# Solar-powered four-wheel rover

## Who needs it and why
- A wind farm's technicians drive out to look at tracks and tower bases. They want a small rover, driven by radio, to bring back pictures instead.
- An engineering school builds it as a project: one a year.

## What it must do
- Carry 10 kg of instruments, set down in the middle of its top.
- Reach 1 m/s on level gravel and make short climbs of 10°.
- Run 3 hours without sun at a working load of 330 W.
- Recharge itself from empty in three clear days. It must also take the site's 29.2 V charger for 25.6 V batteries.
- Turn within a radius of 1.5 m, measured at the middle of the rear axle.
- Pass over a 90 mm stone anywhere between its wheels.
- Look ahead from at least 0.75 m above ground and know its position. These sensors come down for transport by hand, without tools.
- Carry a survey camera with a 1/4-20 thread on top.

## Limits
- 75 kg without instruments.
- 1.5 m long and 1.1 m wide, with sensors up or down, to fit a pickup bed.

## Safety and surroundings
- One stop button at the rear cuts every drive. Only a deliberate reset restarts it.
- Stopped, it stays put on a 10° slope. With flat batteries, it can be rolled by hand.
- Dust, loose stones, strong sun and rain showers.

## Cost
- 4,000 dollars for material, bought parts and outside work. Student labour is free.

## Maker
- A school workshop for metal, wood, plastics, composites and electronics, with a small foundry. Local firms offer cutting, forming, moulding, machining, castings, coating and circuit boards.

The designer's answer:

**What the gravel and the hill ask for**

1. **Loads.** I expect 63 kg and size for 70, so 80 kg with payload. I allow half of that on the front axle (196 N a wheel) and 60% on the rear (235 N a wheel), times three for jolts. With rolling resistance of 0.08, starting at 0.5 m/s² takes (63 + 40) N × 0.165 m / 2 = 8.5 N m at each of two driven wheels. A 10° climb takes (63 + 136) × 0.165 / 2 = 16 N m.

2. **Wheels.** Stock 330 mm cart wheels come with tyre and rim. Wheels of 260 mm would lower everything by 35 mm and leave 65 mm under the lowest bolts, too little for the stone.

**Turning without tearing up the track**

3. **Steered front wheels, not skid steering.** Sliding all four tyres sideways needs 0.7 × 785 N × 0.365 m = 201 N m. Over the 440 mm track that is 75 N m a side, against 16 for the climb.

4. **One actuator.** Dragging both front tyres round their 52 mm offset takes about 0.7 × 196 × 0.052 × 2 = 14 N m. A 500 N actuator on its shortest lever, 50 mm, gives 25 N m. It drives the left knuckle; two tie rods and a pitman arm on a raked column take the motion across. The 75 mm stroke turns the inner wheel 34° and the outer 30°.

5. **Knuckles.** Each turns in two oiled bronze bushes on a 12 mm kingpin. A heel on the steering arm meets the clevis 3° past the end switch.

**Drive at the rear**

6. **Two motors, no differential.** Each rear wheel has a 120 W worm gearmotor with brake, encoder and freewheel lever. Its shaft gives 0.38 N m × 18 × 0.7 = 4.8 N m, too little for direct drive. A 14:36 chain at 96% efficiency makes that 11.8 N m at 65 rpm, or 1.1 m/s. I rate it at 11 N m, and 25 at the current limit.

7. **Half shafts.** The wheel hangs 95 mm outside its outer bearing: 235 N × 95 mm = 22.3 N m, or 28 MPa in a 20 mm shaft and 85 MPa in a jolt. At the collar's sharp shoulder 23 MPa, tripled for the notch, make 69, or 207 in a jolt; C45 bears about 200 in fatigue and yields above 300. Sealed pillow blocks bolt under the rails.

**Sun, batteries and mass**

8. **Lithium iron phosphate.** Two 12.8 V, 45 Ah packs in series hold 1,152 Wh, which is 3.5 h at 330 W. They weigh 11 kg. Lead-acid at 35 Wh/kg would weigh 33 kg and put my upper mass at 92 kg. The packs sit low between the axles.

9. **A 100 W panel, laid crosswise.** At 5.5 sun hours and 80% it returns 440 Wh a day, so a full charge takes 2.6 days without shade. Lengthwise behind the sensor bar, it would make the stowed rover 1,510 mm long.

**A frame for one rover**

10. **Steel below, aluminium above.** For one rover, sawn stock tube serves the 4,000 dollar limit better than castings, whose patterns would be used once. The chassis is welded from sawn S235 tube, mostly 30 × 30 × 2. A 588 N jolt at a front wheel bends the front beam with 121 N m at the neck, about 62 MPa, even if the fork legs carry nothing. Both wheels at once bend the neck's rear end with 275 N m, about 140 MPa; S235 yields at 235. The upper frame is bolted 6063 tube with slotted rails, so the panel can come off. The payload rack above it is bolted from 20 × 20 × 2 tube and stands on four 50 mm legs. Sleeves keep bolts from crushing the tubes.

11. **A bar that folds forward.** It holds the depth camera at 850 mm. Folding back, it would strike the panel. Forward, it reaches 390 mm ahead of the front axle. A spring plunger locks it upright. Two friction washers under 600 N give about 4 N m against a sudden fall.

**Stopping, wiring and weather**

12. **Stop chain.** The rear button opens a latch that feeds the main relay, steering and brakes. Only the reset button sets it.

13. **Leads.** A folded 5052 box holds the electronics. Keyed, sealed sockets in its floor take motors, steering, stop button and panel; USB leads enter at the right wall. Battery leads are 6 mm² behind a 40 A fuse on the post. The blade fuses are reached from outside, so that a blown one can be changed with the panel on.

**Making**

- Chassis tubes: sawn, drilled, MIG welded, powder-coated. Closed tubes get a vent. Bush and kingpin seats are reamed in line after welding.
- Fork legs and bumper loop: bent tube.
- Clevises, steering arms, pitman arm: laser-cut S355, folded where needed.
- Trays, gussets, guard, box: laser-cut 5052, so shapes stay flat or simply folded.
- Hubs and column: turned 6061. Half shafts: turned and milled C45.
- Sensor box, its cover and chain guards: printed in ASA, without moulds.
- Bought: wheels, bearings, chains, gearmotors, actuator, packs, panel, cameras, receiver, connectors.

**Assembly**

1. Weld and coat the chassis; press in the bushes.
2. Hang the column with its tie rods, then fit actuator, guard and knuckles.
3. Bolt up half shafts and motors; close the chains and tension them by the slots in the motor brackets.
4. Fit trays, pads, batteries and clamps, then the wheels.
5. Fit, wire and try the box; shut its lid.
6. Add upper frame, panel, rack, tripod and sensor bar; plug in the leads.

For service, blade fuses, switches and outside plugs are reached with the panel on. Work on the boards means taking rack and panel off.

**Check against the brief**

- 10 kg payload: met by calculation. The average load on the panel would be small, but the glass would carry it in mid-span between the rails. An open rack on the rail ends, before and behind the panel, carries it instead and takes straps. With all of it on the middle slat, a jolt of three times its weight gives 294 N × 0.59 m / 4 = 43 N m, or 55 MPa, and about 52 MPa in the rack's sides; 6063-T6 yields at about 170. Four screws free the rack for recharging: the cells lie in series, and a narrow bar across them can cost more than the 13% that three days leave for shade.
- 1 m/s: met by calculation, 1.1 m/s.
- 10° climb: torque met, 16 N m against 25 for a short time. Grip to be tested: with half the weight on the rear wheels it needs a friction of 0.5.
- 3 h at 330 W: met by calculation, 1,152 Wh / 330 W = 3.5 h on nominal capacity, and enough until the packs fall to 86% of it. With 40 Ah packs the target would be missed below 97%.
- Three-day recharge: likely missed as drawn. I calculate 2.6 days with the rack off, but tripod and sensor box shade some cells. Under a high sun the survey camera alone covers 16% of one cell in the series string. The tripod must move off the cells and the bar be folded; then to be tested.
- Site charger: met up to 8 A, with its own socket behind a 10 A fuse; eight cells at 3.65 V take 29.2 V. The site must still tell me its charger's current and plug.
- Turning radius: met, 1.25 m or less from either front wheel's angle.
- 90 mm stone: met. Solid parts clear 100 mm, at the actuator's U-bolts. Left loose behind the batteries, the steering lead would hang to about 80 mm near the rear axle. A clip under the right inner rail and one on the front of the tail tube hold it at 188 mm, over the gap between the half shafts.
- View from 0.75 m: met, 850 mm. Position: satellite receiver fitted.
- Sensors lowered by hand: met, with the plunger.
- Survey camera thread: met. Its tripod is drawn on the glass, held by foam tape; off the cells it needs another footing, still to be worked out and tested.
- 75 kg: not shown yet. I estimate 63 to 70 kg, leaving 5 for the full chain guards, whose mass has to be worked out; to be weighed. All 5 would raise the loads, sized for 70, by 6%, and the climb to 17 N m.
- 1.5 × 1.1 m: met, 1,285 mm with the bar down and 990 mm wide.
- Stop and reset: provided; to be tested. Holding on the slope: to be tested.
- Rolling by hand: not met yet. With both freewheel levers turned the rear wheels roll, but the front wheels keep their last angle, since the steering actuator locks itself. That takes a separate 24 V hand pack, still to be built, which will go out with the pickup. The steering lead's plug will be moved from the box to the pack, which straightens them. The pack's switch must spring back to off, as the stop button doesn't reach it, and a 3 A fuse must guard the lead.
- Dust, stones, sun and rain: to be tested. A guard keeps stones off the actuator's rod. The panel shades the electronics box, but the heat in it and in the sensor box has to be worked out. The chains run open apart from a cap at each motor sprocket, and will need cleaning.
- Safe chains: missed. Fingers can be drawn in at the axle sprocket, so a full guard must enclose each chain; the 90 mm stone leaves it 16 mm. Still to be worked out: how it splits round the half shaft between the pillow blocks, what holds it below the rails, and how it lets the chain be tensioned and its connecting link be reached.
- Fore-and-aft stiffness: each panel post has one bolt at its foot, so this is to be tested.
- 4,000 dollars: not costed; the parts list must be priced before release. Stock wheels, wheelchair-type gearmotors, sawn tube and flat laser-cut parts serve it.

I have yet to put the full chain guards into the model that follows. It stays unreleased until they are in, the tripod is off the cells and the hand pack for the steering is built.

design.py (build123d, millimetres) builds the pieces and their assembly, and ends with product, the parts list, where each made piece names the folder of its shop programs. Part 1 of 4:

FILE: design.py
"""Solar-powered four-wheel rover. x points to its left, y to its rear, z up; the origin is under the front axle."""

from collections import defaultdict
from math import acos, asin, atan2, cos, degrees, hypot, radians, sin, sqrt, tan

from build123d import *


X, Y, Z = Vector(1, 0, 0), Vector(0, 1, 0), Vector(0, 0, 1)
SIDES = (1, -1)  # left, right
ON_FLOOR = (Align.CENTER, Align.CENTER, Align.MIN)
CLEAR = {2.5: 2.9, 3: 3.4, 4: 4.5, 5: 5.5, 6: 6.6, 8: 9, 10: 11}  # clearance holes
PLATE, PLATE_R = 5, 6  # steel plate and its inner bend radius
SHEET, SHEET_R = 3, 3  # aluminium sheet
VENT = 4  # one vent and drain under each closed tube
SLEEVE = {5: 8, 6: 10, 8: 14, 10: 18}  # sleeves keep bolts from crushing the tubes
SLEEVE_HOLE, WELD_CHAMFER = {size: d + 0.1 for size, d in SLEEVE.items()}, 1.2

# Running gear
TYRE_R, TYRE_W, TREAD_PITCHES = 165, 125, 52
AXLE_Z, TRACK, WHEELBASE = TYRE_R, 440, 730
RIM_T, BEAD_R, RIM_R = 1.5, 76.2, 92  # 6 inch bead seat, 3.5 inch between flanges
HUB_D, HUB_FLANGE_D, HUB_FLANGE, HUB_PILOT = 44, 86, 12, 13.5
PILOT_HOLE, BOLT_R, VALVE_R, VALVE_HOLE = HUB_D + 0.3, 33, 61, 10
WHEEL_BOLTS = [(BOLT_R * cos(radians(a)), BOLT_R * sin(radians(a))) for a in (45, 135, 225, 315)]
RIM_BACK = [(PILOT_HOLE / 2, 0), (55, 0, 8), (71, 11, 8), (73, 28, 6), (BEAD_R, 33, 6), (BEAD_R, 44.5, 4), (87, 45.5, 3), (88, 52, 2), (RIM_R, 52)]
SEAT_X = TRACK / 2 - RIM_T  # the hub face that the rim bears on
FRONT_HUB_BACK, KEYED_HUB_BACK = 28, 22
BEARING_BORE, BEARING_D, BEARING_W, HUB_BORE = 15, 35, 11, 30  # 6202-2RS
BEARING_LAND, BEARING_BALL, BALL_CIRCLE, BEARING_GAP = 21.4, 6, 25, 0.1
BEARING_SEAT = BEARING_D - 0.02
HUB_SPACER = (20, 15.2, FRONT_HUB_BACK + HUB_PILOT - 2 * BEARING_W)  # outside, bore, length
SHAFT_D, SHAFT_FIT, COLLAR_D, KEY, KEY_L, KEY_DEPTH, KEYWAY_TO = 20, 19.98, 25, 6, 28, 3.5, 12.8  # DIN 6885
SET_SCREW_Z, RELIEF = -17, 3  # the relief ends a thread

# Rear drive
PILLOW_X, PILLOW_H, PILLOW_HOLES, PILLOW_FOOT = (35, 125), 33.3, 95, 14  # UCP204
RING_BACK, RING_FRONT, RING_D, RING_SCREW = 12.7, 18.3, 30, 14.5
CHAIN_X, CHAIN_PITCH, ROLLER_D, CHAIN_INSIDE, CHAIN_LINKS, CHAIN_LEAN = 80, 9.525, 6.35, 5.72, 56, 22  # ISO 606 06B-1
AXLE_TEETH, MOTOR_TEETH, TOOTH_SEAT, SPROCKET_BORE = 36, 14, 3.25, HUB_D + 0.1
PINION_HUB_D, PINION_L, PINION_SCREW_Z = 28, 17, 11.5
MOTOR_SHAFT, MOTOR_KEYWAY_TO, MOTOR_FACE_X, MOTOR_BOLT_R = 14, 9.3, 62, 31
MOTOR_KEY, MOTOR_KEYWAY = 4.98, 5.06  # DIN 6885 sliding fit: a key 5 h9 in a keyway 5 D10
MOTOR_BOLTS = [(MOTOR_BOLT_R * cos(radians(a + CHAIN_LEAN)), MOTOR_BOLT_R * sin(radians(a + CHAIN_LEAN))) for a in (30, 150, 270)]
GUARD_R, GUARD_WALL, GUARD_DEPTH, GUARD_L = 44, 3, 35.5, 24  # a cap over the motor sprocket's nip
GUARD_SCREWS = [Vector(36.5, 0).rotate(Axis.Z, a) for a in (-30, 30)]  # from the motor's axis; x points away from the axle
CAN_D, CAN_AT, CAN_END, BRAKE_END, ENCODER_END = 58, (35, -30), 165, 192, 208
LEVER_SEAT, LEVER_L, LEVER_W, OUTLET_H = 55, 60, 8, 4  # a quarter turn of the lever takes the worm wheel off the output shaft
FOOT_Y, FOOT_HOLES_Y, TENSION = (570, 655), (590, 635), 6  # slots set the chain's tension
SHAFT_START, COLLAR_START = 14, PILLOW_X[1] + RING_FRONT
COLLAR_END, SHAFT_SEAT_END, SHAFT_END = SEAT_X - KEYED_HUB_BACK, SEAT_X + HUB_PILOT - 0.5, 257
KEYS_X = (CHAIN_X - 8, SEAT_X - 5)

# Welded chassis
LOW_TUBE, HIGH_TUBE = (30, 30, 2, 3), (25, 25, 1.5, 2.5)  # width, height, wall, corner
LOW, HIGH = LOW_TUBE[0], HIGH_TUBE[0]
LADDER_Z = AXLE_Z + PILLOW_H + LOW / 2
DECK_Z, FRAME_Z = LADDER_Z + LOW / 2, 432
TRAY_Y, CROSS_PITCH, CROSS_L, TAIL_Y = 334, 170, 400, 815
CROSS_Y = (TRAY_Y - CROSS_PITCH / 2, TRAY_Y + CROSS_PITCH / 2)
SPINE_X, BEAM_L, CROSSBAR_L, CROSSBAR_BOLT_X = PILLOW_X[0], 280, 230, 95
SPINE_L, RAIL_L, TAIL_L = CROSS_PITCH - LOW, TAIL_Y - CROSS_Y[1] - LOW, 2 * PILLOW_X[1] + LOW
RAIL_MID = (CROSS_Y[1] + TAIL_Y) / 2
NECK_RUN, NECK_RISE = CROSS_Y[0] - LOW, LADDER_Z - AXLE_Z
NECK_L, NECK_SLOPE = hypot(NECK_RUN, NECK_RISE), degrees(atan2(NECK_RISE, NECK_RUN))
UPRIGHT_L = FRAME_Z - HIGH - DECK_Z
MEMBER_Y = (133, 710)  # front faces of the two cross members
LONGERON_L, LONGERON_MID = MEMBER_Y[1] - MEMBER_Y[0] - HIGH, (MEMBER_Y[0] + HIGH + MEMBER_Y[1]) / 2

# Steering head, fork and bumper; heights along the rake count from the front axle
RAKE = 18
RAKED = Pos(0, 0, AXLE_Z) * Rot(-RAKE, 0, 0)
UP_RAKE, AHEAD = Vector(0, sin(radians(RAKE)), cos(radians(RAKE))), Vector(0, -cos(radians(RAKE)), sin(radians(RAKE)))
HEAD_D, HEAD_BORE, HEAD_FROM, HEAD_L, NIPPLE_AT = 34, 22, 200, 82, 52
COLUMN_D, COLUMN_FROM, COLUMN_SOCKET, COLUMN_PIN, COLUMN_SCREW_X = 30, 52, 45, 22, 7.5
STEM_D, STEM_HEAD, END_PLAY = 16, (24, 4), 0.2
COLUMN_BUSH = (STEM_D + 0.05, HEAD_BORE + 0.05, 17, 28, 3)  # ISO 2795, as fitted: bore, outside, seat, flange, its thickness
KINGPIN_D, KNUCKLE_BORE = 12, 17
KINGPIN_HOLE = KINGPIN_D + 0.05
KINGPIN_BUSH = (KINGPIN_HOLE, KNUCKLE_BORE + 0.04, 13.5, 22, 2.5)  # ISO 2795
COLUMN_TO = HEAD_FROM - COLUMN_BUSH[4] - END_PLAY
STEM_TO = HEAD_FROM + HEAD_L + COLUMN_BUSH[4] + END_PLAY
STEM_L, STEM_PIN = STEM_TO - COLUMN_TO + COLUMN_SOCKET - 3, STEM_TO - COLUMN_TO + COLUMN_PIN
FORK_D, FORK_WALL, FORK_R, FORK_FOOT, FORK_SHIN, FORK_KNEE, FORK_AIM = 19, 1.5, 40, (104, 3), 46, (66, -8, 230), 276
TOP_TUBE, TOP_TUBE_L = (HIGH, HIGH, 3, 4), 46
LOOP_D, LOOP_WALL, LOOP_R, LOOP_STRAIGHT, LOOP_GAP, LOOP_AT = 14, 1.5, 36, 48, 0.2, Vector(0, -136, 229)
LOOP_VENT = ((0, -LOOP_STRAIGHT / 2 - LOOP_R - LOOP_D / 2, 0), Y, VENT, LOOP_WALL + 1)
NOSE_W, NOSE_TOP, NOSE_Z = 76, 20, AXLE_Z - LOW / 2 - PLATE / 2

# Steering linkage
KINGPIN_X, KNUCKLE_SECTION, KNUCKLE_H, CLEVIS_W, CLEVIS_R = 168, (30, 30, 3), 48, 30, 7.5
THRUST_WASHER, KNUCKLE_PLAY = (24, 12.2, 0.8), 0.4  # the nut seats on the kingpin's shoulder and leaves the knuckle free
CLEVIS_GAP = KNUCKLE_H + 2 * (KINGPIN_BUSH[4] + THRUST_WASHER[2]) + KNUCKLE_PLAY
CLEVIS_Z = AXLE_Z - KNUCKLE_PLAY / 4  # the load lifts the knuckle against the upper leg
SPINDLE_FROM, SPINDLE_SHOULDER, SPINDLE_FIT, SPINDLE_END = KINGPIN_X + KNUCKLE_SECTION[0] / 2, 21, BEARING_BORE - 0.01, 252
ARM_REACH, ARM_SPLAY, ARM_PLATE, PITMAN_SPREAD = 47, 20, 8, 14  # the splay turns the inner wheel further
ARM_HEEL = (-11, -28)  # meets the clevis 3 degrees past the actuator's end switch
BALL_D, BALL_W, BALL_HOLE, ROD_END_L, ROD_END_THREAD, JAM_NUT = 15.9, 12, 8.1, 36, 16, 4  # ISO 12240-4 rod end, M8
BALL_SPACER, DRIVE_BALL = (11, BALL_HOLE, 5), (-12, -71)  # the ball is placed from the left kingpin
ACTUATOR_Z = 168
STEERING_ARM_Z = ACTUATOR_Z + (BALL_W + ARM_PLATE) / 2
TIE_Z = STEERING_ARM_Z + ARM_PLATE / 2 + BALL_SPACER[2] + BALL_W / 2
PITMAN_Z = TIE_Z + BALL_W / 2 + BALL_SPACER[2] + PLATE / 2
TIE_SPAN = KINGPIN_X + ARM_SPLAY - PITMAN_SPREAD
TIE_D, TIE_ENGAGED, TIE_THREAD = 10, 12, 22
TIE_L = TIE_SPAN - 2 * (ROD_END_L - TIE_ENGAGED)

# Steering actuator: it swings on a pin behind the bumper loop, and lengths along it count from that pin
ACTUATOR_PIN, DRIVE_EYE = Vector(-92, -78, ACTUATOR_Z), Vector(KINGPIN_X + DRIVE_BALL[0], DRIVE_BALL[1], ACTUATOR_Z)
ACTUATOR_WAY, ACTUATOR_L = (DRIVE_EYE - ACTUATOR_PIN).normalized(), (DRIVE_EYE - ACTUATOR_PIN).length
ACTUATOR_AT = Plane(ACTUATOR_PIN, x_dir=ACTUATOR_WAY, z_dir=Z).location
STROKE = (-33, 42)  # 75 between its end switches, and 215 from pin to eye when closed
ACTUATOR_D, ACTUATOR_END, ROD_D, ROD_TIP, PISTON_L = 28, 167, 20, ACTUATOR_L - ROD_END_L - JAM_NUT, 10
GEAR_CASE, STEER_MOTOR, STEER_MOTOR_AT = (15, 40), (35, 50), Vector(0, 0, 40).rotate(Axis.X, 25)  # from and to; diameter and length
ACTUATOR_OUTLET = STEER_MOTOR_AT + (sum(GEAR_CASE) / 2, 24, 8)
ACTUATOR_FORK, FORK_SLOT = 20, PLATE + 0.6
U_BOLTS_AT, U_BOLT_SPAN, U_BOLT_LEG, SADDLE, SADDLE_DROP = (94, 154), ACTUATOR_D + 6, 68, (16, 48), 28  # the U-bolts carry the stone guard
STONE_GUARD, NOSE_WINDOW, NOSE_WINDOW_AT = ((82, 166, 200), (52, 28)), (26, 64), (2, -71)  # stations and widths; the window frees the first saddle

# Batteries
BATTERY, BATTERY_AT, POST_AT, BATTERY_LID = (128, 284, 165), (136, TRAY_Y), (42, 105), 14
TRAY_X, TRAY_L, TRAY_H, PAD_T, TRAY_BOLTS_X = (50, 206), BATTERY[1] + 2 * (SHEET + 1), 18, 4, (88, 180)  # its end lips locate the battery
BATTERY_Z = DECK_Z + SHEET + PAD_T
SQUEEZED = 0.7  # foam keeps 70% of its thickness
CLAMP_ROD_X, CLAMP_ROD_L, CLAMP_PITCH, CLAMP_BAR, CLAMP_STRIP = 65.5, 210, 90, (380, 15, 16), (100, 14, 5)
CLAMP_SLEEVE = (12, 7, 155)  # takes the nuts' force, sets the foam's squeeze and keeps the battery off the rod
CLAMP_SEAT, CLAMP_Z = DECK_Z + SHEET + CLAMP_SLEEVE[2], BATTERY_Z + BATTERY[2] + SQUEEZED * CLAMP_STRIP[2]

# Upper frame and panel
MEMBER_TUBE, MEMBER_L = (25, 50, 2, 1), 550
POST_TUBE, POST_X, POST_L = (30, 30, 2, 1), 260, 171
ANGLE, ANGLE_L, ANGLE_Z, ANGLE_BOLTS_X = (55, 27, 3), 34, 455, (202, 228)
POST_Y = [y - POST_TUBE[0] / 2 for y in MEMBER_Y]
SLOTTED, SLOTTED_X, SLOTTED_Y, SLOTTED_Z = 40, 295, (97, 830), 585  # 40 x 40 profile, slot 8
SLOT_LIP, SLOT_FLOOR, SLOTTED_CORE, HEAD_ROOM = 4.3, 12.2, 6.8, 10.5
GUSSET_BOLTS_Z, GUSSET_SCREWS_Y = (502, 535), (697, 735)
PANEL, PANEL_Y, PANEL_Z, PANEL_FLANGE, LAMINATE = (990, 640, 30), 450, SLOTTED_Z + SLOTTED / 2, 28, 4
PANEL_HOLES_Y = [PANEL_Y + s * (PANEL[1] - PANEL_FLANGE) / 2 for s in SIDES]
GLASS_Z = PANEL_Z + PANEL[2] - 1.5
TRIPOD_Y, TRIPOD_R, TRIPOD_H, TRIPOD_TURN, TRIPOD_HEAD = 645, 86, 172, 218, 34
TRIPOD_FOOT, FOOT_PAD = 28, 1.1  # a pad of foam tape bonds each foot to the glass
TRIPOD_Z = GLASS_Z + FOOT_PAD
CAMERA_THREAD = 6.35  # 1/4-20 UNC
RACK_TUBE, RACK_LEG, RACK_LEGS_Y, RACK_SLATS_Y = (20, 20, 2, 1), (20, 50), (113, 800), (PANEL_Y - 90, PANEL_Y, PANEL_Y + 90)  # it stands on the rail ends, clear of the glass
RACK_Z = PANEL_Z + RACK_LEG[1] + RACK_TUBE[1] / 2

# Electronics box
BOX, BOX_Y, BOX_T, BOX_R, LID_H, LID_GAP, GASKET = (300, 350, 151), 490, 1.5, 1.5, 18, 0.5, (5, 10)
CLINCH_HOLE, SEAL_BEAD = 5.4, 8
LID_Z = FRAME_Z + BOX[2] + SQUEEZED * GASKET[0] + BOX_T
LID_SCREWS_Y, LID_SCREW_Z, BOX_BOLTS_Y = (BOX_Y - 120, BOX_Y + 120), 576, (336, 576)
BREATHER_AT, SWITCH_AT, RESET_AT, CHARGE_AT, BATTERY_GLAND = (-45, 556), (-40, 540), (0, 540), (45, 540), (124, 640)
CONNECTORS = {"Motor": "2 poles 20 A", "Solar": "3 poles 10 A", "Stop": "4 poles 5 A", "Steering": "5 poles 5 A", "Encoder": "9 poles 3 A"}  # no plug fits another kind's socket
SOCKETS = {"left motor": (80, 640), "right motor": (-80, 640), "left encoder": (80, 604), "right encoder": (-80, 604), "solar": (124, 603), "steering": (-124, 640), "stop": (0, 640)}  # in the floor
SOCKET_TAIL, PLUG_L = 16, 46
USB_SOCKETS_Y, USB_SOCKET_Z, USB_TAIL, USB_HOOD_L = (375, 412, 449), 510, 22, 48  # in the right wall
USB_A, USB_C = ((12, 4.5, 9), (15.5, 8, 22)), ((8.3, 2.5, 6.6), (12, 6.5, 18))  # shell and grip
SMA_THREAD, SMA_JACK, SMA_L = 6.35, 8, 18  # 1/4-36 UNS
FUSES_AT, FUSES_FLANGE, FUSES_OPENING, FUSES_HOLES = (540, 515), (104, 76), (72, 56), [(u * 45, v * 30) for u in SIDES for v in SIDES]  # in the right wall; its cover opens from outside
CLINCH_NUTS = [(s, y, LID_SCREW_Z) for s in SIDES for y in LID_SCREWS_Y] + [(-1, FUSES_AT[0] + u, FUSES_AT[1] + v) for u, v in FUSES_HOLES]
BOARD_PLATE, BOARD_PLATE_Y = (280, 262, 5), 456
PLATE_WINDOWS = [(-95, 405, 66, 104), (-88, 531, 80, 84), (-48, 420, 16, 120), (14, 447, 60, 76), (90, 447, 60, 76), (102, 360, 42, 36), (18, 368, 84, 36)]  # middle and size; it stays whole under the driver
UNITS_Z, EAR, SPACER_H, PCB_T = FRAME_Z + BOX_T + BOARD_PLATE[2], 3.5, 7, 1.6
DRIVER_AT, RELAY_AT, CHARGER_AT, COMPUTER_AT, BOARD_AT = (90, 545), (0, 540), (-95, 405), (92, 360), (52, 447)
BOARD = (160, 100)
PLUGS = {"supply": (-72, -18), "stop": (-72, 0), "relay": (-72, 18), "steering": (-58, 41), "reset": (-28.75, 41), "right brake": (-14, 41), "left brake": (14, 41), "right encoder": (32, 41), "left encoder": (54, 41), "driver": (73, 20), "computer": (36, -42)}
DRIVER_HOLES, RELAY_HOLES, CHARGER_HOLES = [(-39, 0), (39, 0)], [(0, -24), (0, 24)], [(0, -62), (0, 62)]
COMPUTER_HOLES = [(x, y) for x in (-19, 39) for y in (-24.5, 24.5)]
BOARD_HOLES = [(x * (BOARD[0] / 2 - 5), y * (BOARD[1] / 2 - 5)) for x in (-1, 0, 1) for y in SIDES]
PLATE_TAPS = [(at[0] + x, at[1] + y, size) for at, holes, size in ((DRIVER_AT, DRIVER_HOLES, 4), (RELAY_AT, RELAY_HOLES, 4), (CHARGER_AT, CHARGER_HOLES, 4), (COMPUTER_AT, COMPUTER_HOLES, 2.5), (BOARD_AT, BOARD_HOLES, 3)) for x, y in holes]
STOP_BOX, STOP_BOLT_X, STOP_Z = (68, 54, 68), 22, FRAME_Z + MEMBER_TUBE[1] / 2

# Handle bar and sensor box
MAST_Y, PIVOT_Z, LOCK_Z, WING_Z = 97, 468, 515, 568
STOP_PIN_D, STOP_OFF = 10, 17.4  # one pressed pin ends both ways of the fold
BRACKET_W, BRACKET_GAP, BRACKET_FRONT, BRACKET_WEB, BRACKET_Z, BRACKET_BOLTS_Z = 40, 25, 83, 10, (446, 530), (454, 472)
SOCKET_D, SOCKET_Z, SOCKET_DEPTH, PIN_HOLE = 24.6, (448, 585), 60, 8.1
SLIT, SLIT_L = 2, 55  # the wing nut draws the socket's halves on to the mast
FRICTION_WASHER, DISC_SPRING = (28, 8.2, 3), (16, 8.2, 0.9, 1.1)  # 600 N on two washers hold the unlocked bar with 4 N m
SOCKET_FLATS, FLATS_TOP = BRACKET_GAP - 2 * FRICTION_WASHER[2], PIVOT_Z + FRICTION_WASHER[0] / 2 + 1
PLUNGER_THREAD, PLUNGER_STROKE, LOCK_HOLE = 10, 7, 6.2  # an M10 x 1 indexing plunger locks the bar upright
MAST_D, MAST_WALL, MAST_TOP = 18, 3, 930
ANTENNA_SCREW_Z = MAST_TOP - 11
MAST_FOOT, SOCKET_BORE = SOCKET_Z[1] - SOCKET_DEPTH, MAST_D + 0.1
SENSOR_BOX, SENSOR_X, SENSOR_FRONT, SENSOR_Z, SENSOR_WALL, SENSOR_FLOOR = (130, 62, 160), -119, 75, 728, 3, 6
ARM_TUBE, ARM_X, ARM_BOLTS_X = (20, 20, 2, 1), (-146, 19), (-136, -80)
ARM_Y, ARM_Z = MAST_Y + MAST_D / 2 + SHEET + ARM_TUBE[0] / 2, SENSOR_Z - ARM_TUBE[1] / 2
CLAMP_PLATE, MAST_U_SPAN, MAST_U_Z, MAST_U_LEGS = (44, 40), MAST_D + 5, (ARM_Z, ARM_Z - 21), {"Upper": 41, "Lower": 21}
SENSOR_LIP = 2
COVER_SCREWS = [(x * (SENSOR_BOX[0] / 2 - 7), SENSOR_BOX[2] / 2 + z * (SENSOR_BOX[2] / 2 - 7)) for x in (-1, 0, 1) for z in (-1, 0, 1) if x or z]
COVER_HOLE = 3.6  # ISO 273 coarse, since box and cover are both printed
COVER_GASKET, COVER_PAD_D, COVER_RIB = (3, 14), 7, (2.5, 10)  # the cover seats on eight pads, which set the squeeze, and a rib keeps it flat between them
COVER_Y = SENSOR_BOX[1] + SQUEEZED * COVER_GASKET[0]
CAMERA_Z, CAMERA_BOLT_X, PEDESTAL, WINDOW, PANE = 122, 22.5, 27, (84, 20), (96, 32, 2)
RECEIVER, RECEIVER_Z, RECEIVER_BOLT_X, COVER_GLAND, COVER_BREATHER = (72, 20, 50), 80, 25, (12, 36), (-28, 36)
CAMERA_DEPTH, CAMERA_H, CAMERA_PORT_X, RECEIVER_PORT_X, RECEIVER_JACK_X, ANTENNA_JACK_X = 25, 25, 12, -14, 26, 26
GLANDS = {16: (25, 10), 25: (30, 8)}  # height and passage

# Cable clips: what each sticks on, the middle of its foot, the way the eye stands off, and the way the cable runs
CLIP_H, LEAD_X, RISE_X, SOLAR_X = 8, -30, 0, POST_X - 5
SOLAR_Y, BACKSHEET_Z = POST_Y[1] - POST_TUBE[0] / 2 - CLIP_H, GLASS_Z - LAMINATE - 0.5
CLIPS = [(f"Cross tube-{k}", (LEAD_X, y, DECK_Z - LOW), -Z, Y) for k, y in enumerate(CROSS_Y, 1)] + [("Inner rail-2", (LEAD_X, 545, DECK_Z - LOW), -Z, Y), ("Tail tube-1", (RISE_X, TAIL_Y - LOW / 2, LADDER_Z), -Y, Z)]
CLIPS += [("Crossbar-1", (56, MEMBER_Y[0] + HIGH / 2, FRAME_Z - HIGH), -Z, Y), ("Panel backsheet-1", (150, SOLAR_Y, BACKSHEET_Z), -Z, X)]
CLIPS += [("Rear post-1", (SOLAR_X, SOLAR_Y + CLIP_H, z), -Y, Z) for z in (560, 480)] + [("Box-1", (-BOX[0] / 2, 330, 450), -X, Y)]


# Sketch helpers
def contour(points, plane=Plane.XY):
    """A face through (u, v) corners; a third number rounds that corner."""
    area = sum(a[0] * b[1] - b[0] * a[1] for a, b in zip(points, points[1:] + points[:1]))
    with BuildSketch(plane) as sketch:
        Polygon(*[p[:2] for p in (points if area > 0 else points[::-1])], align=None)
        for u, v, *radius in points:
            if radius and radius[0]:
                fillet(sketch.vertices().sort_by_distance((u, v, 0))[0], radius[0])
    return sketch.sketch


def beside(line, offset):
    """The open line moved to its left by offset, with concentric corners."""
    normals = [Vector(a[1] - b[1], b[0] - a[0]).normalized() for a, b in zip(line, line[1:])]
    moved = []
    for point, before, after in zip(line, normals[:1] + normals, normals + normals[-1:]):
        shift = (before + after) * (offset / (1 + before.dot(after)))
        radius = [r - offset if before.cross(after).Z > 0 else r + offset for r in point[2:]]
        moved.append((point[0] + shift.X, point[1] + shift.Y, *radius))
    return moved


def strip(middle, thickness, radius, plane):
    """The edge view of a bent sheet, from the corners of its middle line."""
    line = [middle[0], *[(*p, radius + thickness / 2) for p in middle[1:-1]], middle[-1]]
    return contour(beside(line, thickness / 2) + beside(line, -thickness / 2)[::-1], plane)


def axis_at(point, way, across=None):
    """A place whose z runs along way."""
    way = Vector(way)
    return Plane(Vector(point), x_dir=across or (Y if abs(way.X) > 0.9 else X), z_dir=way).location


def bore(point, way, d, depth):
    """Cuts a flat-ended hole from point along way in the piece being built."""
    with Locations(axis_at(point, way)):
        Cylinder(d / 2, depth, align=ON_FLOOR, mode=Mode.SUBTRACT)


def boss(point, way, d, length):
    """Adds a cylinder from point along way to the piece being built."""
    with Locations(axis_at(point, way)):
        Cylinder(d / 2, length, align=ON_FLOOR)


def block(x, y, z, mode=Mode.ADD):
    """Adds or cuts a box between the given limits."""
    with Locations((min(x), min(y), min(z))):
        Box(*(abs(b - a) for a, b in (x, y, z)), align=Align.MIN, mode=mode)


def spun(profile):
    """A body of revolution about z from (radius, z) corners."""
    with BuildPart() as part:
        revolve(contour(profile, Plane.XZ), Axis.Z)
    return part.part


def sleeve(outside, inside, length, edge=0.0):
    r, hole = outside / 2, inside / 2
    return spun([(hole, 0), (r - edge, 0), (r, edge), (r, length - edge), (r - edge, length), (hole, length)] if edge else [(hole, 0), (r, 0), (r, length), (hole, length)])


def tube_bores(section, holes, cross_holes):
    """Start, way, diameter and depth of each hole. holes run along z, cross_holes along y: (x, diameter), or (x, bolt size, side for its sleeve, offset)."""
    width, height, wall, _ = section
    yield from ((Vector(x, 0, -height / 2), Z, VENT, wall) for x, d, *_ in holes if d == VENT)
    holes = [hole for hole in holes if hole[1] != VENT]
    for listed, axis, across, size in ((holes, Z, Y, height), (cross_holes, Y, Z, width)):
        for x, d, *sleeved in listed:
            side, offset = sleeved or (1, 0)
            at = X * x + across * offset + axis * side * size / 2
            yield at, axis * -side, CLEAR[d] if sleeved else d, size
            if sleeved:
                yield at, axis * -side, SLEEVE_HOLE[d], wall


def box_tube(section, length, holes=(), cross_holes=()):
    """Rectangular tube along x, about its middle."""
    width, height, wall, corner = section
    with BuildPart() as part:
        with BuildSketch(Plane.YZ):
            RectangleRounded(width, height, corner)
            if corner > wall:
                RectangleRounded(width - 2 * wall, height - 2 * wall, corner - wall, mode=Mode.SUBTRACT)
            else:
                Rectangle(width - 2 * wall, height - 2 * wall, mode=Mode.SUBTRACT)
        extrude(amount=length / 2, both=True)
        for at, way, d, depth in tube_bores(section, holes, cross_holes):
            bore(at, way, d, depth)
    return part.part


def pan(width, length, height, t, r, sides, closed=False):
    """A folded pan on z = 0, with a flange on each of sides (0: +x, 90: +y and so on). closed: the flanges meet at the corners."""
    with BuildPart() as part:
        low = [-(size / 2 - (t + r) * (side in sides)) for size, side in ((width, 180), (length, 270))]
        high = [size / 2 - (t + r) * (side in sides) for size, side in ((width, 0), (length, 90))]
        block((low[0], high[0]), (low[1], high[1]), (0, t))
        for side in sides:
            turn = Rot(0, 0, side)
            corners = [(Rot(0, 0, -side) * Pos(x, y)).position for x, y in (low, high)]
            edge, span = max(p.X for p in corners), sorted(p.Y for p in corners)
            wall = edge + r + t / 2
            extrude(turn * strip([(edge - t, t / 2), (wall, t / 2), (wall, height)], t, r, Plane.XZ.offset(-span[1])), span[1] - span[0])
            if closed:
                reach = r - 0.2
                extrude(turn * contour([(span[0] - reach, 2 * t + r), (span[1] + reach, 2 * t + r), (span[1] + reach, height), (span[0] - reach, height)], Plane.YZ.offset(edge + r)), t)
    return part.part


def pitch_radius(teeth):
    return CHAIN_PITCH / 2 / sin(radians(180 / teeth))


def tip_radius(teeth):
    return round(pitch_radius(teeth) + 2.4, 1)


def tooth_gap(teeth):
    """Tip, flank, seat end and root of the upper half of the gap that lies on +x; and the centre of that flank."""
    seat, flank_r = Vector(pitch_radius(teeth), 0), CHAIN_PITCH - TOOTH_SEAT
    neighbour = seat.rotate(Axis.Z, 360 / teeth)
    end = seat + (neighbour - seat).normalized() * TOOTH_SEAT
    back = degrees(acos((tip_radius(teeth) ** 2 + seat.X**2 - flank_r**2) / (2 * tip_radius(teeth) * seat.X)))
    tip = Vector(tip_radius(teeth), 0).rotate(Axis.Z, 360 / teeth - back)
    flank = neighbour + ((tip + end) / 2 - neighbour).normalized() * flank_r
    return tip, flank, end, seat - X * TOOTH_SEAT, neighbour


def sprocket_face(teeth):
    tip, flank, end, root, _ = tooth_gap(teeth)
    under = lambda p: Vector(p.X, -p.Y)
    land = Vector(tip_radius(teeth), 0).rotate(Axis.Z, 180 / teeth)
    arcs = [(under(tip), under(flank), under(end)), (under(end), root, end), (end, flank, tip), (tip, land, under(tip).rotate(Axis.Z, 360 / teeth))]
    with BuildSketch() as sketch:
        with BuildLine():
            for k in range(teeth):
                for arc in arcs:
                    ThreePointArc(*[p.rotate(Axis.Z, 360 * k / teeth) for p in arc])
        make_face()
    return sketch.sketch


def chain_run():
    """Centre distance at which the chain closes, the slant of its straight runs, and its links on the axle and motor sprockets."""
    centres = 150.0
    for _ in range(12):
        slant = degrees(asin((pitch_radius(AXLE_TEETH) - pitch_radius(MOTOR_TEETH)) / centres))
        on_axle, on_motor = AXLE_TEETH * (180 + 2 * slant) / 360, MOTOR_TEETH * (180 - 2 * slant) / 360
        centres = (CHAIN_LINKS - on_axle - on_motor) / 2 * CHAIN_PITCH / cos(radians(slant))
    return centres, slant, on_axle, on_motor


CHAIN_CENTRES, CHAIN_SLANT, AXLE_WRAP, MOTOR_WRAP = chain_run()
CHAIN_WAY = Vector(0, -sin(radians(CHAIN_LEAN)), cos(radians(CHAIN_LEAN)))
MOTOR_AT = Vector(0, WHEELBASE, AXLE_Z) + CHAIN_WAY * CHAIN_CENTRES
CHAIN_STRAIGHT = (CHAIN_LINKS - AXLE_WRAP - MOTOR_WRAP) / 2


def raked(x, y, z):
    return (RAKED * Pos(x, y, z)).position


# Welded chassis
SPINE_HOLES = NECK_HOLES = UPRIGHT_HOLES = TOP_TUBE_HOLES = [(10, VENT)]
BEAM_HOLES = [(-BEAM_L / 4, VENT)]
CROSS_HOLES = [(s * x, SLEEVE_HOLE[6]) for s in SIDES for x in TRAY_BOLTS_X]
OUTER_RAIL_HOLES = [(WHEELBASE + s * PILLOW_HOLES / 2 - RAIL_MID, SLEEVE_HOLE[10]) for s in SIDES] + [(-RAIL_L / 4, VENT)]
INNER_RAIL_HOLES = OUTER_RAIL_HOLES + [(y - RAIL_MID, SLEEVE_HOLE[8]) for y in FOOT_HOLES_Y]
LONGERON_HOLES = [(y - LONGERON_MID, SLEEVE_HOLE[6]) for y in BOX_BOLTS_Y] + [(-LONGERON_L / 3, VENT)]
CROSSBAR_HOLES = [(s * CROSSBAR_BOLT_X, SLEEVE_HOLE[6]) for s in SIDES]
TOP_TUBE_AT = Pos(0, MEMBER_Y[0] - TOP_TUBE_L / 2, FRAME_Z - HIGH / 2) * Rot(0, 0, 90)
TOP_TUBE_NOTCH = TOP_TUBE_AT.inverse() * RAKED * Pos(0, 0, HEAD_FROM + HEAD_L + 20)


def bolt_sleeve(size, length, weld_chamfer=0.0):
    return sleeve(SLEEVE[size], CLEAR[size], length, weld_chamfer)


def make_tray_sleeve():
    return bolt_sleeve(6, LOW, WELD_CHAMFER)


def make_motor_sleeve():
    return bolt_sleeve(8, LOW, WELD_CHAMFER)


def make_pillow_sleeve():
    return bolt_sleeve(10, LOW, WELD_CHAMFER)


def make_crossbar_sleeve():
    return bolt_sleeve(6, HIGH, WELD_CHAMFER)


def make_front_beam():
    return box_tube(LOW_TUBE, BEAM_L, BEAM_HOLES)


def make_neck_tube():
    with BuildPart() as part:
        add(box_tube(LOW_TUBE, NECK_L + LOW, NECK_HOLES))
        for s in SIDES:
            split(bisect_by=Plane((s * NECK_L / 2, 0, 0), z_dir=(s * NECK_RUN, 0, -s * NECK_RISE)), keep=Keep.BOTTOM)
    return part.part


def make_cross_tube():
    return box_tube(LOW_TUBE, CROSS_L, CROSS_HOLES)


def make_spine_tube():
    return box_tube(LOW_TUBE, SPINE_L, SPINE_HOLES)


def make_inner_rail():
    return box_tube(LOW_TUBE, RAIL_L, INNER_RAIL_HOLES)


def make_outer_rail():
    return box_tube(LOW_TUBE, RAIL_L, OUTER_RAIL_HOLES)


def make_tail_tube():
    return box_tube(LOW_TUBE, TAIL_L)


def make_upright():
    return box_tube(HIGH_TUBE, UPRIGHT_L, UPRIGHT_HOLES)


def make_longeron():
    return box_tube(HIGH_TUBE, LONGERON_L, LONGERON_HOLES)


def make_crossbar():
    return box_tube(HIGH_TUBE, CROSSBAR_L, CROSSBAR_HOLES)


def make_top_tube():
    with BuildPart() as part:
        add(box_tube(TOP_TUBE, TOP_TUBE_L, TOP_TUBE_HOLES))
        bore(TOP_TUBE_NOTCH.position, -Plane(TOP_TUBE_NOTCH).z_dir, HEAD_D, 70)
    return part.part


def make_head_tube():
    r, hole = HEAD_D / 2, HEAD_BORE / 2
    with BuildPart() as part:
        revolve(contour([(hole + 0.5, 0), (r - 0.5, 0), (r, 0.5), (r, HEAD_L - 0.5), (r - 0.5, HEAD_L), (hole + 0.5, HEAD_L), (hole, HEAD_L - 0.5), (hole, 0.5)], Plane.XZ), Axis.Z)
        bore((0, -r, NIPPLE_AT), Y, 6, r)
    return part.part


def fork_line(side):
    """Corners of a fork leg in the head's frame, where z is the steering axis."""
    foot = Vector(side * FORK_FOOT[0], FORK_FOOT[1], AXLE_Z + LOW / 2)
    foot, shin = ((RAKED.inverse() * Pos(p)).position for p in (foot, foot + Z * FORK_SHIN))
    knee, aim = Vector(side * FORK_KNEE[0], *FORK_KNEE[1:]), Vector(0, 0, FORK_AIM)
    return [foot, shin, knee, aim + (knee - aim).normalized() * 10]


def fork_vent(side):
    """On the inner side of the shin."""
    foot, shin = fork_line(side)[:2]
    return foot + (shin - foot).normalized() * 15 - X * side * FORK_D / 2, X * side, VENT, FORK_WALL + 1


def make_left_fork_leg():
    line = fork_line(1)
    with BuildPart() as part:
        with BuildLine() as path:
            FilletPolyline(*line, radius=FORK_R)
        with BuildSketch(Plane(line[0], z_dir=line[1] - line[0])):
            Circle(FORK_D / 2)
            Circle(FORK_D / 2 - FORK_WALL, mode=Mode.SUBTRACT)
        sweep(path=path.wire())
        bore((0, 0, FORK_AIM + 20), -Z, HEAD_D, 60)
        bore(*fork_vent(1))
    return part.part


def make_right_fork_leg():
    with BuildPart() as part:
        add(mirror(make_left_fork_leg(), Plane.YZ, mode=Mode.PRIVATE))
    return part.part


def make_clevis():
    web, half = BEAM_L / 2 + PLATE / 2 - KINGPIN_X, (CLEVIS_GAP + PLATE) / 2
    with BuildPart() as part:
        extrude(strip([(CLEVIS_W, half), (web, half), (web, -half), (CLEVIS_W, -half)], PLATE, CLEVIS_R, Plane.XZ), CLEVIS_W / 2, both=True)
        with BuildSketch():
            with Locations((-CLEVIS_W, 0)):
                SlotOverall(3 * CLEVIS_W, CLEVIS_W)
            Circle(KINGPIN_HOLE / 2, mode=Mode.SUBTRACT)
        extrude(amount=CLEVIS_GAP, both=True, mode=Mode.INTERSECT)
    return part.part


def make_nose_plate():
    """Runs under the actuator, and turns up behind the bumper loop."""
    middle = LOOP_AT - AHEAD * (LOOP_D + PLATE) / 2
    top, knee = middle + UP_RAKE * NOSE_TOP, middle + UP_RAKE * ((NOSE_Z - middle.Z) / UP_RAKE.Z)
    with BuildPart() as part:
        extrude(strip([(10, NOSE_Z), (knee.Y, NOSE_Z), (top.Y, top.Z)], PLATE, PLATE_R, Plane.YZ), NOSE_W / 2, both=True)
        with BuildSketch(Plane(middle - UP_RAKE * 39, x_dir=X, z_dir=AHEAD)):
            RectangleRounded(48, 24, 8)
        extrude(amount=PLATE, both=True, mode=Mode.SUBTRACT)
        with BuildSketch(Plane.XY.offset(NOSE_Z)):
            with Locations(NOSE_WINDOW_AT):
                RectangleRounded(*NOSE_WINDOW, 5)
        extrude(amount=PLATE, both=True, mode=Mode.SUBTRACT)
    return part.part


def make_actuator_ear():
    """Stands out from the front beam; the origin is the actuator's pin."""
    root, r = -LOW / 2 - ACTUATOR_PIN.Y, ACTUATOR_FORK / 2
    with BuildPart() as part:
        extrude(contour([(-r, root), (-r, -r, r - 1), (r, -r, r - 1), (r, 26, 10), (32, root)]), PLATE / 2, both=True)
        bore((0, 0, -PLATE), Z, PIN_HOLE, 2 * PLATE)
    return part.part


def make_bumper_loop():
    with BuildPart() as part:
        with BuildLine() as path:
            Line((LOOP_R, LOOP_GAP / 2), (LOOP_R, LOOP_STRAIGHT / 2))
            ThreePointArc((LOOP_R, LOOP_STRAIGHT / 2), (0, LOOP_STRAIGHT / 2 + LOOP_R), (-LOOP_R, LOOP_STRAIGHT / 2))
            Line((-LOOP_R, LOOP_STRAIGHT / 2), (-LOOP_R, -LOOP_STRAIGHT / 2))
            ThreePointArc((-LOOP_R, -LOOP_STRAIGHT / 2), (0, -LOOP_STRAIGHT / 2 - LOOP_R), (LOOP_R, -LOOP_STRAIGHT / 2))
            Line((LOOP_R, -LOOP_STRAIGHT / 2), (LOOP_R, -LOOP_GAP / 2))
        with BuildSketch(Plane((LOOP_R, LOOP_GAP / 2, 0), z_dir=Y)):
            Circle(LOOP_D / 2)
            Circle(LOOP_D / 2 - LOOP_WALL, mode=Mode.SUBTRACT)
        sweep(path=path.wire())
        bore(*LOOP_VENT)
    return part.part


# Steering
def flanged_bush(inside, outside, length, flange, thickness):
    """The flange lies above z = 0."""
    hole, r = inside / 2, outside / 2
    return spun([(hole, -length), (r - 0.4, -length), (r, 1 - length), (r, 0), (flange / 2, 0), (flange / 2, thickness), (hole + 0.4, thickness), (hole, thickness - 0.4)])


def make_column_bush():
    return flanged_bush(*COLUMN_BUSH)


def make_kingpin_bush():
    return flanged_bush(*KINGPIN_BUSH)


def make_column():
    r, hole, top = COLUMN_D / 2, STEM_D / 2, COLUMN_TO - COLUMN_FROM
    with BuildPart() as part:
        revolve(contour([(0, 0), (r - 0.5, 0), (r, 0.5), (r, top - 0.5), (r - 0.5, top), (hole + 0.5, top), (hole, top - 0.5), (hole, top - COLUMN_SOCKET), (0, top - COLUMN_SOCKET - 4.8)], Plane.XZ), Axis.Z)
        bore((-r, 0, top - COLUMN_PIN), X, 6, COLUMN_D)
        for s in SIDES:
            bore((s * COLUMN_SCREW_X, 0, 0), Z, 6, 14)
            bore((s * COLUMN_SCREW_X, 0, 0), Z, 5, 18)
    return part.part


def make_column_stem():
    r, (head, high) = (STEM_D - 0.02) / 2, STEM_HEAD
    with BuildPart() as part:
        revolve(contour([(0, -STEM_L), (r - 1, -STEM_L), (r, 1 - STEM_L), (r, 0), (head / 2, 0), (head / 2, high - 1), (head / 2 - 1, high), (0, high)], Plane.XZ), Axis.Z)
        bore((-r, 0, -STEM_PIN), X, 6, STEM_D)
    return part.part


def make_pitman_arm():
    seat = raked(0, 0, COLUMN_FROM - PLATE / 2)
    crest, tail = seat + AHEAD * 22, seat - AHEAD * (COLUMN_D / 2)
    with BuildPart() as part:
        extrude(strip([(tail.Y, tail.Z), (crest.Y, crest.Z), (-26, PITMAN_Z), (-ARM_REACH - 10, PITMAN_Z)], PLATE, CLEVIS_R, Plane.YZ), PITMAN_SPREAD + 10, both=True)
        fillet(part.edges().filter_by(Axis.Z).group_by(Axis.Y)[0], 8)
        fillet(part.edges().filter_by(Axis((0, 0, 0), UP_RAKE)).group_by(Axis.Y)[-1], 12)
        bore((0, -ARM_REACH - 14, PITMAN_Z - PLATE), Z, 14, 2 * PLATE)  # lets the first U-bolt pass
        for s in SIDES:
            bore(seat + X * s * COLUMN_SCREW_X - UP_RAKE * PLATE, UP_RAKE, CLEAR[6], 2 * PLATE)
            bore((s * PITMAN_SPREAD, -ARM_REACH, PITMAN_Z - PLATE), Z, BALL_HOLE, 2 * PLATE)
    return part.part


def make_knuckle_block():
    """A nipple in its back fills the room between the bushes with grease."""
    with BuildPart() as part:
        with BuildSketch():
            RectangleRounded(*KNUCKLE_SECTION)
            Circle(KNUCKLE_BORE / 2, mode=Mode.SUBTRACT)
        extrude(amount=KNUCKLE_H / 2, both=True)
        chamfer([edge for edge in part.edges().filter_by(GeomType.CIRCLE) if edge.is_closed], 0.5)
        bore((0, 0, 0), Y, 6, KNUCKLE_SECTION[1])
    return part.part


def make_spindle():
    """z is the distance from the rover's middle; the end is M12."""
    r, shoulder, seat_end = SPINDLE_FIT / 2, SEAT_X - FRONT_HUB_BACK, SHAFT_SEAT_END
    return spun([(0, SPINDLE_FROM), (SPINDLE_SHOULDER / 2, SPINDLE_FROM), (SPINDLE_SHOULDER / 2, shoulder), (r, shoulder), (r, seat_end - 0.5), (r - 0.5, seat_end), (4.8, seat_end), (4.8, seat_end + RELIEF), (6, seat_end + RELIEF), (6, SPINDLE_END - 1.2), (4.8, SPINDLE_END), (0, SPINDLE_END)])


def arm_outline(*tip):
    """From the heel round the knuckle block and the tie rod's bolt, and on by the tip's corners."""
    root = -KNUCKLE_SECTION[1] / 2
    return contour([ARM_HEEL, (ARM_HEEL[0], root), (12, root), (ARM_SPLAY + 11, -ARM_REACH + 6, 8), (ARM_SPLAY + 11, -ARM_REACH - 11, 8), *tip])


def make_steering_arm():
    with BuildPart() as part:
        extrude(arm_outline((ARM_SPLAY - 10, -ARM_REACH - 11, 8)), ARM_PLATE / 2, both=True)
        bore((ARM_SPLAY, -ARM_REACH, -ARM_PLATE), Z, BALL_HOLE, 2 * ARM_PLATE)
    return part.part


def make_drive_arm():
    """The left steering arm, drawn out to the M8 hole for the actuator's eye."""
    x, y = DRIVE_BALL
    with BuildPart() as part:
        extrude(arm_outline((x + 16, -ARM_REACH - 11, 6), (x + 10, y - 11, 10), (x - 14, y - 11, 10)), ARM_PLATE / 2, both=True)
        bore((ARM_SPLAY, -ARM_REACH, -ARM_PLATE), Z, BALL_HOLE, 2 * ARM_PLATE)
        bore((x, y, -ARM_PLATE), Z, 8, 2 * ARM_PLATE)
    return part.part


def make_stone_guard():
    """Swings with the actuator, and keeps the tyre's gravel off its rod."""
    (back, shoulder, tip), (wide, narrow) = STONE_GUARD
    half = [(back, wide / 2, 5), (shoulder, wide / 2, 10), (tip, narrow / 2, 8)]
    with BuildPart() as part:
        extrude(contour(half + [(x, -y, r) for x, y, r in half[::-1]]), SHEET)
        for x in U_BOLTS_AT:
            for s in SIDES:
                bore((x, s * U_BOLT_SPAN / 2, 0), Z, CLEAR[6], SHEET)
    return part.part


def make_tie_rod():
    """Both ends are M8."""
    half = [(0, TIE_L / 2), (3.1, TIE_L / 2), (4, TIE_L / 2 - 0.9), (4, TIE_L / 2 - TIE_THREAD), (TIE_D / 2, TIE_L / 2 - TIE_THREAD - 1)]
    return spun(half + [(r, -z) for r, z in half[::-1]])


def make_ball_spacer():
    return sleeve(*BALL_SPACER)


# Wheels and rear drive
def make_rim_half():
    with BuildPart() as part:
        revolve(contour(RIM_BACK + beside(RIM_BACK, RIM_T)[::-1], Plane.XZ), Axis.Z)
        for x, y in WHEEL_BOLTS:
            bore((x, y, 0), Z, CLEAR[8], RIM_T)
        bore((VALVE_R, 0, 0), Z, VALVE_HOLE, 14)
    return part.part


def hub_outside(back):
    r, flange = HUB_D / 2, HUB_FLANGE_D / 2
    return [(r - 0.5, -back), (r, 0.5 - back), (r, -HUB_FLANGE), (flange - 0.5, -HUB_FLANGE), (flange, 0.5 - HUB_FLANGE), (flange, -0.5), (flange - 0.5, 0), (r, 0), (r, HUB_PILOT - 1), (r - 1, HUB_PILOT)]


def make_front_hub():
    seat, waist, back = BEARING_SEAT / 2, HUB_BORE / 2, -FRONT_HUB_BACK
    inside = [(seat + 0.5, HUB_PILOT), (seat, HUB_PILOT - 0.5), (seat, HUB_PILOT - BEARING_W), (waist, HUB_PILOT - BEARING_W), (waist, back + BEARING_W), (seat, back + BEARING_W), (seat, back + 0.5), (seat + 0.5, back)]
    with BuildPart() as part:
        revolve(contour(hub_outside(FRONT_HUB_BACK) + inside, Plane.XZ), Axis.Z)
        for x, y in WHEEL_BOLTS:
            bore((x, y, 0), -Z, 8, HUB_FLANGE)
    return part.part


def make_hub_spacer():
    return sleeve(*HUB_SPACER)


def make_keyed_hub():
    """Carries a rear wheel or an axle sprocket."""
    hole, back = SHAFT_D / 2, -KEYED_HUB_BACK
    with BuildPart() as part:
        revolve(contour(hub_outside(KEYED_HUB_BACK) + [(hole + 0.5, HUB_PILOT), (hole, HUB_PILOT - 0.5), (hole, back + 0.5), (hole + 0.5, back)], Plane.XZ), Axis.Z)
        block((0, KEYWAY_TO), (-KEY / 2, KEY / 2), (back, HUB_PILOT), Mode.SUBTRACT)
        for x, y in WHEEL_BOLTS:
            bore((x, y, 0), -Z, 8, HUB_FLANGE)
        bore((0, 0, SET_SCREW_Z), Y, 6, HUB_D / 2)
    return part.part


def make_half_shaft():
    """z is the distance from the rover's middle; the end is M16."""
    r, collar, end = SHAFT_FIT / 2, COLLAR_D / 2, SHAFT_SEAT_END
    with BuildPart() as part:
        revolve(contour([(0, SHAFT_START), (r - 1, SHAFT_START), (r, SHAFT_START + 1), (r, COLLAR_START), (collar, COLLAR_START), (collar, COLLAR_END), (r, COLLAR_END), (r, end - 0.5), (r - 0.5, end), (6.6, end), (6.6, end + RELIEF), (8, end + RELIEF), (8, SHAFT_END - 1.4), (6.6, SHAFT_END), (0, SHAFT_END)], Plane.XZ), Axis.Z)
        with BuildSketch(Plane.YZ.offset(SHAFT_D / 2 - KEY_DEPTH)):
            with Locations(*[(0, z) for z in KEYS_X]):
                SlotOverall(KEY_L, KEY, rotation=90)
        extrude(amount=KEY, mode=Mode.SUBTRACT)
    return part.part


def make_axle_sprocket():
    with BuildPart() as part:
        extrude(sprocket_face(AXLE_TEETH), PLATE, dir=Z)
        bore((0, 0, 0), Z, SPROCKET_BORE, PLATE)
        for x, y in WHEEL_BOLTS:
            bore((x, y, 0), Z, CLEAR[8], PLATE)
    return part.part


def make_motor_sprocket():
    with BuildPart() as part:
        extrude(sprocket_face(MOTOR_TEETH), PLATE, dir=Z)
        boss((0, 0, 0), Z, PINION_HUB_D, PINION_L)
        bore((0, 0, 0), Z, MOTOR_SHAFT, PINION_L)
        block((0, MOTOR_KEYWAY_TO), (-MOTOR_KEYWAY / 2, MOTOR_KEYWAY / 2), (0, PINION_L), Mode.SUBTRACT)
        bore((0, 0, PINION_SCREW_Z), Y, 5, PINION_HUB_D)
    return part.part


def guard_seat(side):
    return axis_at(MOTOR_AT + X * side * (MOTOR_FACE_X + PLATE), X * side, CHAIN_WAY)


def guard_taps(side):
    return [(guard_seat(side) * Pos(p)).position for p in GUARD_SCREWS]


def make_chain_guard():
    """Stands on the motor bracket at z = 0, and is open toward the axle."""
    with BuildPart() as part:
        for inset, high, mode in ((0, GUARD_DEPTH, Mode.ADD), (GUARD_WALL, GUARD_DEPTH - GUARD_WALL, Mode.SUBTRACT)):
            r = GUARD_R - inset
            with BuildSketch():
                with BuildLine():
                    Polyline((0, r), (-GUARD_L, r), (-GUARD_L, -r), (0, -r))
                    ThreePointArc((0, -r), (r, 0), (0, r))
                make_face()
            extrude(amount=high, mode=mode)
        for at in GUARD_SCREWS:
            boss(at, Z, 10, GUARD_DEPTH)
            bore(at, Z, CLEAR[4], GUARD_DEPTH)
    return part.part


def make_left_motor_bracket():
    foot, wall, root = DECK_Z + PLATE / 2, MOTOR_FACE_X + PLATE / 2, DECK_Z + PLATE + PLATE_R + 6
    y, z, reach = MOTOR_AT.Y, MOTOR_AT.Z, GUARD_R
    with BuildPart() as part:
        extrude(strip([(SPINE_X - LOW / 2, foot), (wall, foot), (wall, root)], PLATE, PLATE_R, Plane.XZ.offset(-FOOT_Y[1])), FOOT_Y[1] - FOOT_Y[0])
        extrude(contour([(FOOT_Y[0], root), (FOOT_Y[1], root), (y + reach, z - reach + 6, 30), (y + reach, z + reach, 38), (y - reach, z + reach, 30)], Plane.YZ.offset(MOTOR_FACE_X)), PLATE)
        with BuildSketch(Plane.YZ.offset(MOTOR_FACE_X)):
            with Locations((y, z)):
                SlotCenterToCenter(TENSION, 26, rotation=90 + CHAIN_LEAN)
                with Locations(*MOTOR_BOLTS):
                    SlotCenterToCenter(TENSION, CLEAR[6], rotation=90 + CHAIN_LEAN)
        extrude(amount=PLATE, mode=Mode.SUBTRACT)
        for hole in FOOT_HOLES_Y:
            bore((SPINE_X, hole, DECK_Z), Z, CLEAR[8], PLATE)
        for at in guard_taps(1):
            bore(at, -X, 4, PLATE)
    return part.part


def make_right_motor_bracket():
    with BuildPart() as part:
        add(mirror(make_left_motor_bracket(), Plane.YZ, mode=Mode.PRIVATE))
    return part.part


# Battery trays
TRAY_MID = sum(TRAY_X) / 2
TRAY_HOLES = [(x - TRAY_MID, s * CROSS_PITCH / 2) for x in TRAY_BOLTS_X for s in SIDES]

def make_battery_tray():
    with BuildPart() as part:
        add(pan(TRAY_X[1] - TRAY_X[0], TRAY_L, TRAY_H, SHEET, SHEET_R, (0, 90, 270)))
        for x, y in TRAY_HOLES + [(CLAMP_ROD_X - TRAY_MID, s * CLAMP_PITCH / 2) for s in SIDES]:
            bore((x, y, 0), Z, CLEAR[6], SHEET)
    return part.part


def make_battery_pad():
    with BuildPart() as part:
        with BuildSketch():
            with Locations((BATTERY_AT[0] - TRAY_MID, 0)):
                RectangleRounded(BATTERY[0] - 2, TRAY_L - 16, 4)
            with Locations(*TRAY_HOLES):
                Circle(6.5, mode=Mode.SUBTRACT)
        extrude(amount=PAD_T)
    return part.part


def make_battery_clamp():
    """A bar on edge, which dips under the longerons and stands on its two sleeves; z is the height above ground."""
    (length, thickness, depth), step, dip = CLAMP_BAR, CLAMP_ROD_X + CLAMP_SLEEVE[0] / 2, SPINE_X + HIGH / 2 + 5
    half = [(step, CLAMP_SEAT, 1), (step, CLAMP_Z, 2), (length / 2, CLAMP_Z, 2), (length / 2, CLAMP_Z + depth / 2, 4), (BATTERY_AT[0], CLAMP_Z + depth), (dip, CLAMP_Z + depth, 3), (dip, CLAMP_Z, 3)]
    with BuildPart() as part:
        extrude(contour(half + [(-p[0], *p[1:]) for p in half[::-1]], Plane.XZ), thickness / 2, both=True)
        for s in SIDES:
            bore((s * CLAMP_ROD_X, 0, CLAMP_SEAT), Z, CLEAR[6], CLAMP_Z + depth - CLAMP_SEAT)
    return part.part


def make_clamp_sleeve():
    return sleeve(*CLAMP_SLEEVE)


def make_clamp_strip():
    with BuildPart() as part:
        with BuildSketch():
            RectangleRounded(*CLAMP_STRIP[:2], 3)
        extrude(amount=CLAMP_STRIP[2])
    return part.part


# Upper frame
MEMBER_Z, POST_Z, SLOTTED_MID = FRAME_Z + MEMBER_TUBE[1] / 2, FRAME_Z + POST_L / 2, sum(SLOTTED_Y) / 2
MEMBER_FEET = [(s * CROSSBAR_BOLT_X, 6, 1, 0) for s in SIDES]
MEMBER_HOLES = [(s * x, 6, 1, ANGLE_Z - MEMBER_Z) for s in SIDES for x in ANGLE_BOLTS_X]
FRONT_MEMBER_HOLES = MEMBER_HOLES + [(0, 6, 1, z - MEMBER_Z) for z in BRACKET_BOLTS_Z]
REAR_MEMBER_HOLES = MEMBER_HOLES + [(s * STOP_BOLT_X, 6, -1, STOP_Z - MEMBER_Z) for s in SIDES]
FRONT_POST_HOLES = [(ANGLE_Z - POST_Z, 6, -1, 0), (SLOTTED_Z - POST_Z, 6, 1, 0)]
REAR_POST_HOLES = FRONT_POST_HOLES + [(z - POST_Z, 6, 1, 0) for z in GUSSET_BOLTS_Z]
POST_INSIDE = POST_X - POST_TUBE[0] / 2


def make_member_sleeve():
    return bolt_sleeve(6, MEMBER_TUBE[0] - MEMBER_TUBE[2])


def make_long_sleeve():
    return bolt_sleeve(6, MEMBER_TUBE[1] - MEMBER_TUBE[2])


def make_post_sleeve():
    return bolt_sleeve(6, POST_TUBE[0] - POST_TUBE[2])


def make_rail_sleeve():
    return bolt_sleeve(6, SLOT_FLOOR)


def make_front_cross_member():
    return box_tube(MEMBER_TUBE, MEMBER_L, MEMBER_FEET, FRONT_MEMBER_HOLES)


def make_rear_cross_member():
    return box_tube(MEMBER_TUBE, MEMBER_L, MEMBER_FEET, REAR_MEMBER_HOLES)


def make_front_post():
    return box_tube(POST_TUBE, POST_L, FRONT_POST_HOLES)


def make_rear_post():
    return box_tube(POST_TUBE, POST_L, REAR_POST_HOLES)


def make_corner_angle():
    long, short, wall = ANGLE
    with BuildPart() as part:
        extrude(contour([(0, 0), (long, 0), (long, wall), (wall, wall), (wall, short), (0, short)]), ANGLE_L / 2, both=True)
        for x in ANGLE_BOLTS_X:
            bore((POST_INSIDE - x, 0, 0), Y, CLEAR[6], wall)
        bore((0, POST_TUBE[0] / 2, 0), X, CLEAR[6], wall)
    return part.part


def slotted_section():
    """Outline and voids of the 40 x 40 profile."""
    half = SLOTTED / 2
    flank = [(4.1, half), (4.1, half - SLOT_LIP), (10.2, half - SLOT_LIP), (10.2, 11.6), (6.4, half - SLOT_FLOOR)]
    side = [(half, half, 3), *flank, *[(-u, v) for u, v in flank[::-1]]]
    turned = lambda points, k: points if k == 0 else turned([(-p[1], p[0], *p[2:]) for p in points], k - 1)
    void = [(11.8, 11.8, 1), (18.2, 11.8, 1), (18.2, 18.2, 1.5), (11.8, 18.2, 1)]
    return [p for k in range(4) for p in turned(side, k)], [turned(void, k) for k in range(4)]


def make_slotted_rail():
    outline, voids = slotted_section()
    half = (SLOTTED_Y[1] - SLOTTED_Y[0]) / 2
    with BuildPart() as part:
        extrude(contour(outline, Plane.YZ), half, both=True)
        for void in voids:
            extrude(contour(void, Plane.YZ), half, both=True, mode=Mode.SUBTRACT)
        bore((-half, 0, 0), X, SLOTTED_CORE, 2 * half)
        for y in PANEL_HOLES_Y:
            bore((y - SLOTTED_MID, 0, -SLOTTED / 2), Z, CLEAR[6], SLOTTED)
            for way in (Z, -Z):
                bore(X * (y - SLOTTED_MID) - way * SLOTTED / 2, way, HEAD_ROOM, SLOT_LIP + 1)
    return part.part


RACK_MID = sum(RACK_LEGS_Y) / 2
RACK_SIDE_HOLES = [(y - RACK_MID, 6, 1, 0) for y in RACK_LEGS_Y + RACK_SLATS_Y]
RACK_SLAT_HOLES = [(s * SLOTTED_X, 6, 1, 0) for s in SIDES]


def make_rack_leg():
    return sleeve(RACK_LEG[0], CLEAR[6], RACK_LEG[1])


def make_rack_sleeve():
    return bolt_sleeve(6, RACK_TUBE[1] - RACK_TUBE[2])


def make_rack_side():
    return box_tube(RACK_TUBE, RACK_LEGS_Y[1] - RACK_LEGS_Y[0] + 24, RACK_SIDE_HOLES)


def make_rack_slat():
    return box_tube(RACK_TUBE, 2 * SLOTTED_X + 24, RACK_SLAT_HOLES)


def make_left_gusset():
    face, top = POST_X + POST_TUBE[0] / 2, SLOTTED_Z - SLOTTED / 2
    front, back, root = POST_Y[1] - 12, GUSSET_SCREWS_Y[1] + 12, top - 14
    with BuildPart() as part:
        extrude(strip([(face + SHEET / 2, root), (face + SHEET / 2, top - SHEET / 2), (SLOTTED_X + 11, top - SHEET / 2)], SHEET, SHEET_R, Plane.XZ.offset(-back)), back - front)
        extrude(contour([(front, root), (front, GUSSET_BOLTS_Z[0] - 12, 4), (POST_Y[1] + 16, GUSSET_BOLTS_Z[0] - 12, 4), (back, root)], Plane.YZ.offset(face)), SHEET)
        for z in GUSSET_BOLTS_Z:
            bore((face, POST_Y[1], z), X, CLEAR[6], SHEET)
        for y in GUSSET_SCREWS_Y:
            bore((SLOTTED_X, y, top), -Z, CLEAR[6], SHEET)
    return part.part


def make_right_gusset():
    with BuildPart() as part:
        add(mirror(make_left_gusset(), Plane.YZ, mode=Mode.PRIVATE))
    return part.part


# Electronics box
LID = [size + 2 * (LID_GAP + BOX_T) for size in BOX[:2]]
BOX_BOLTS = [(s * SPINE_X, y) for s in SIDES for y in BOX_BOLTS_Y]
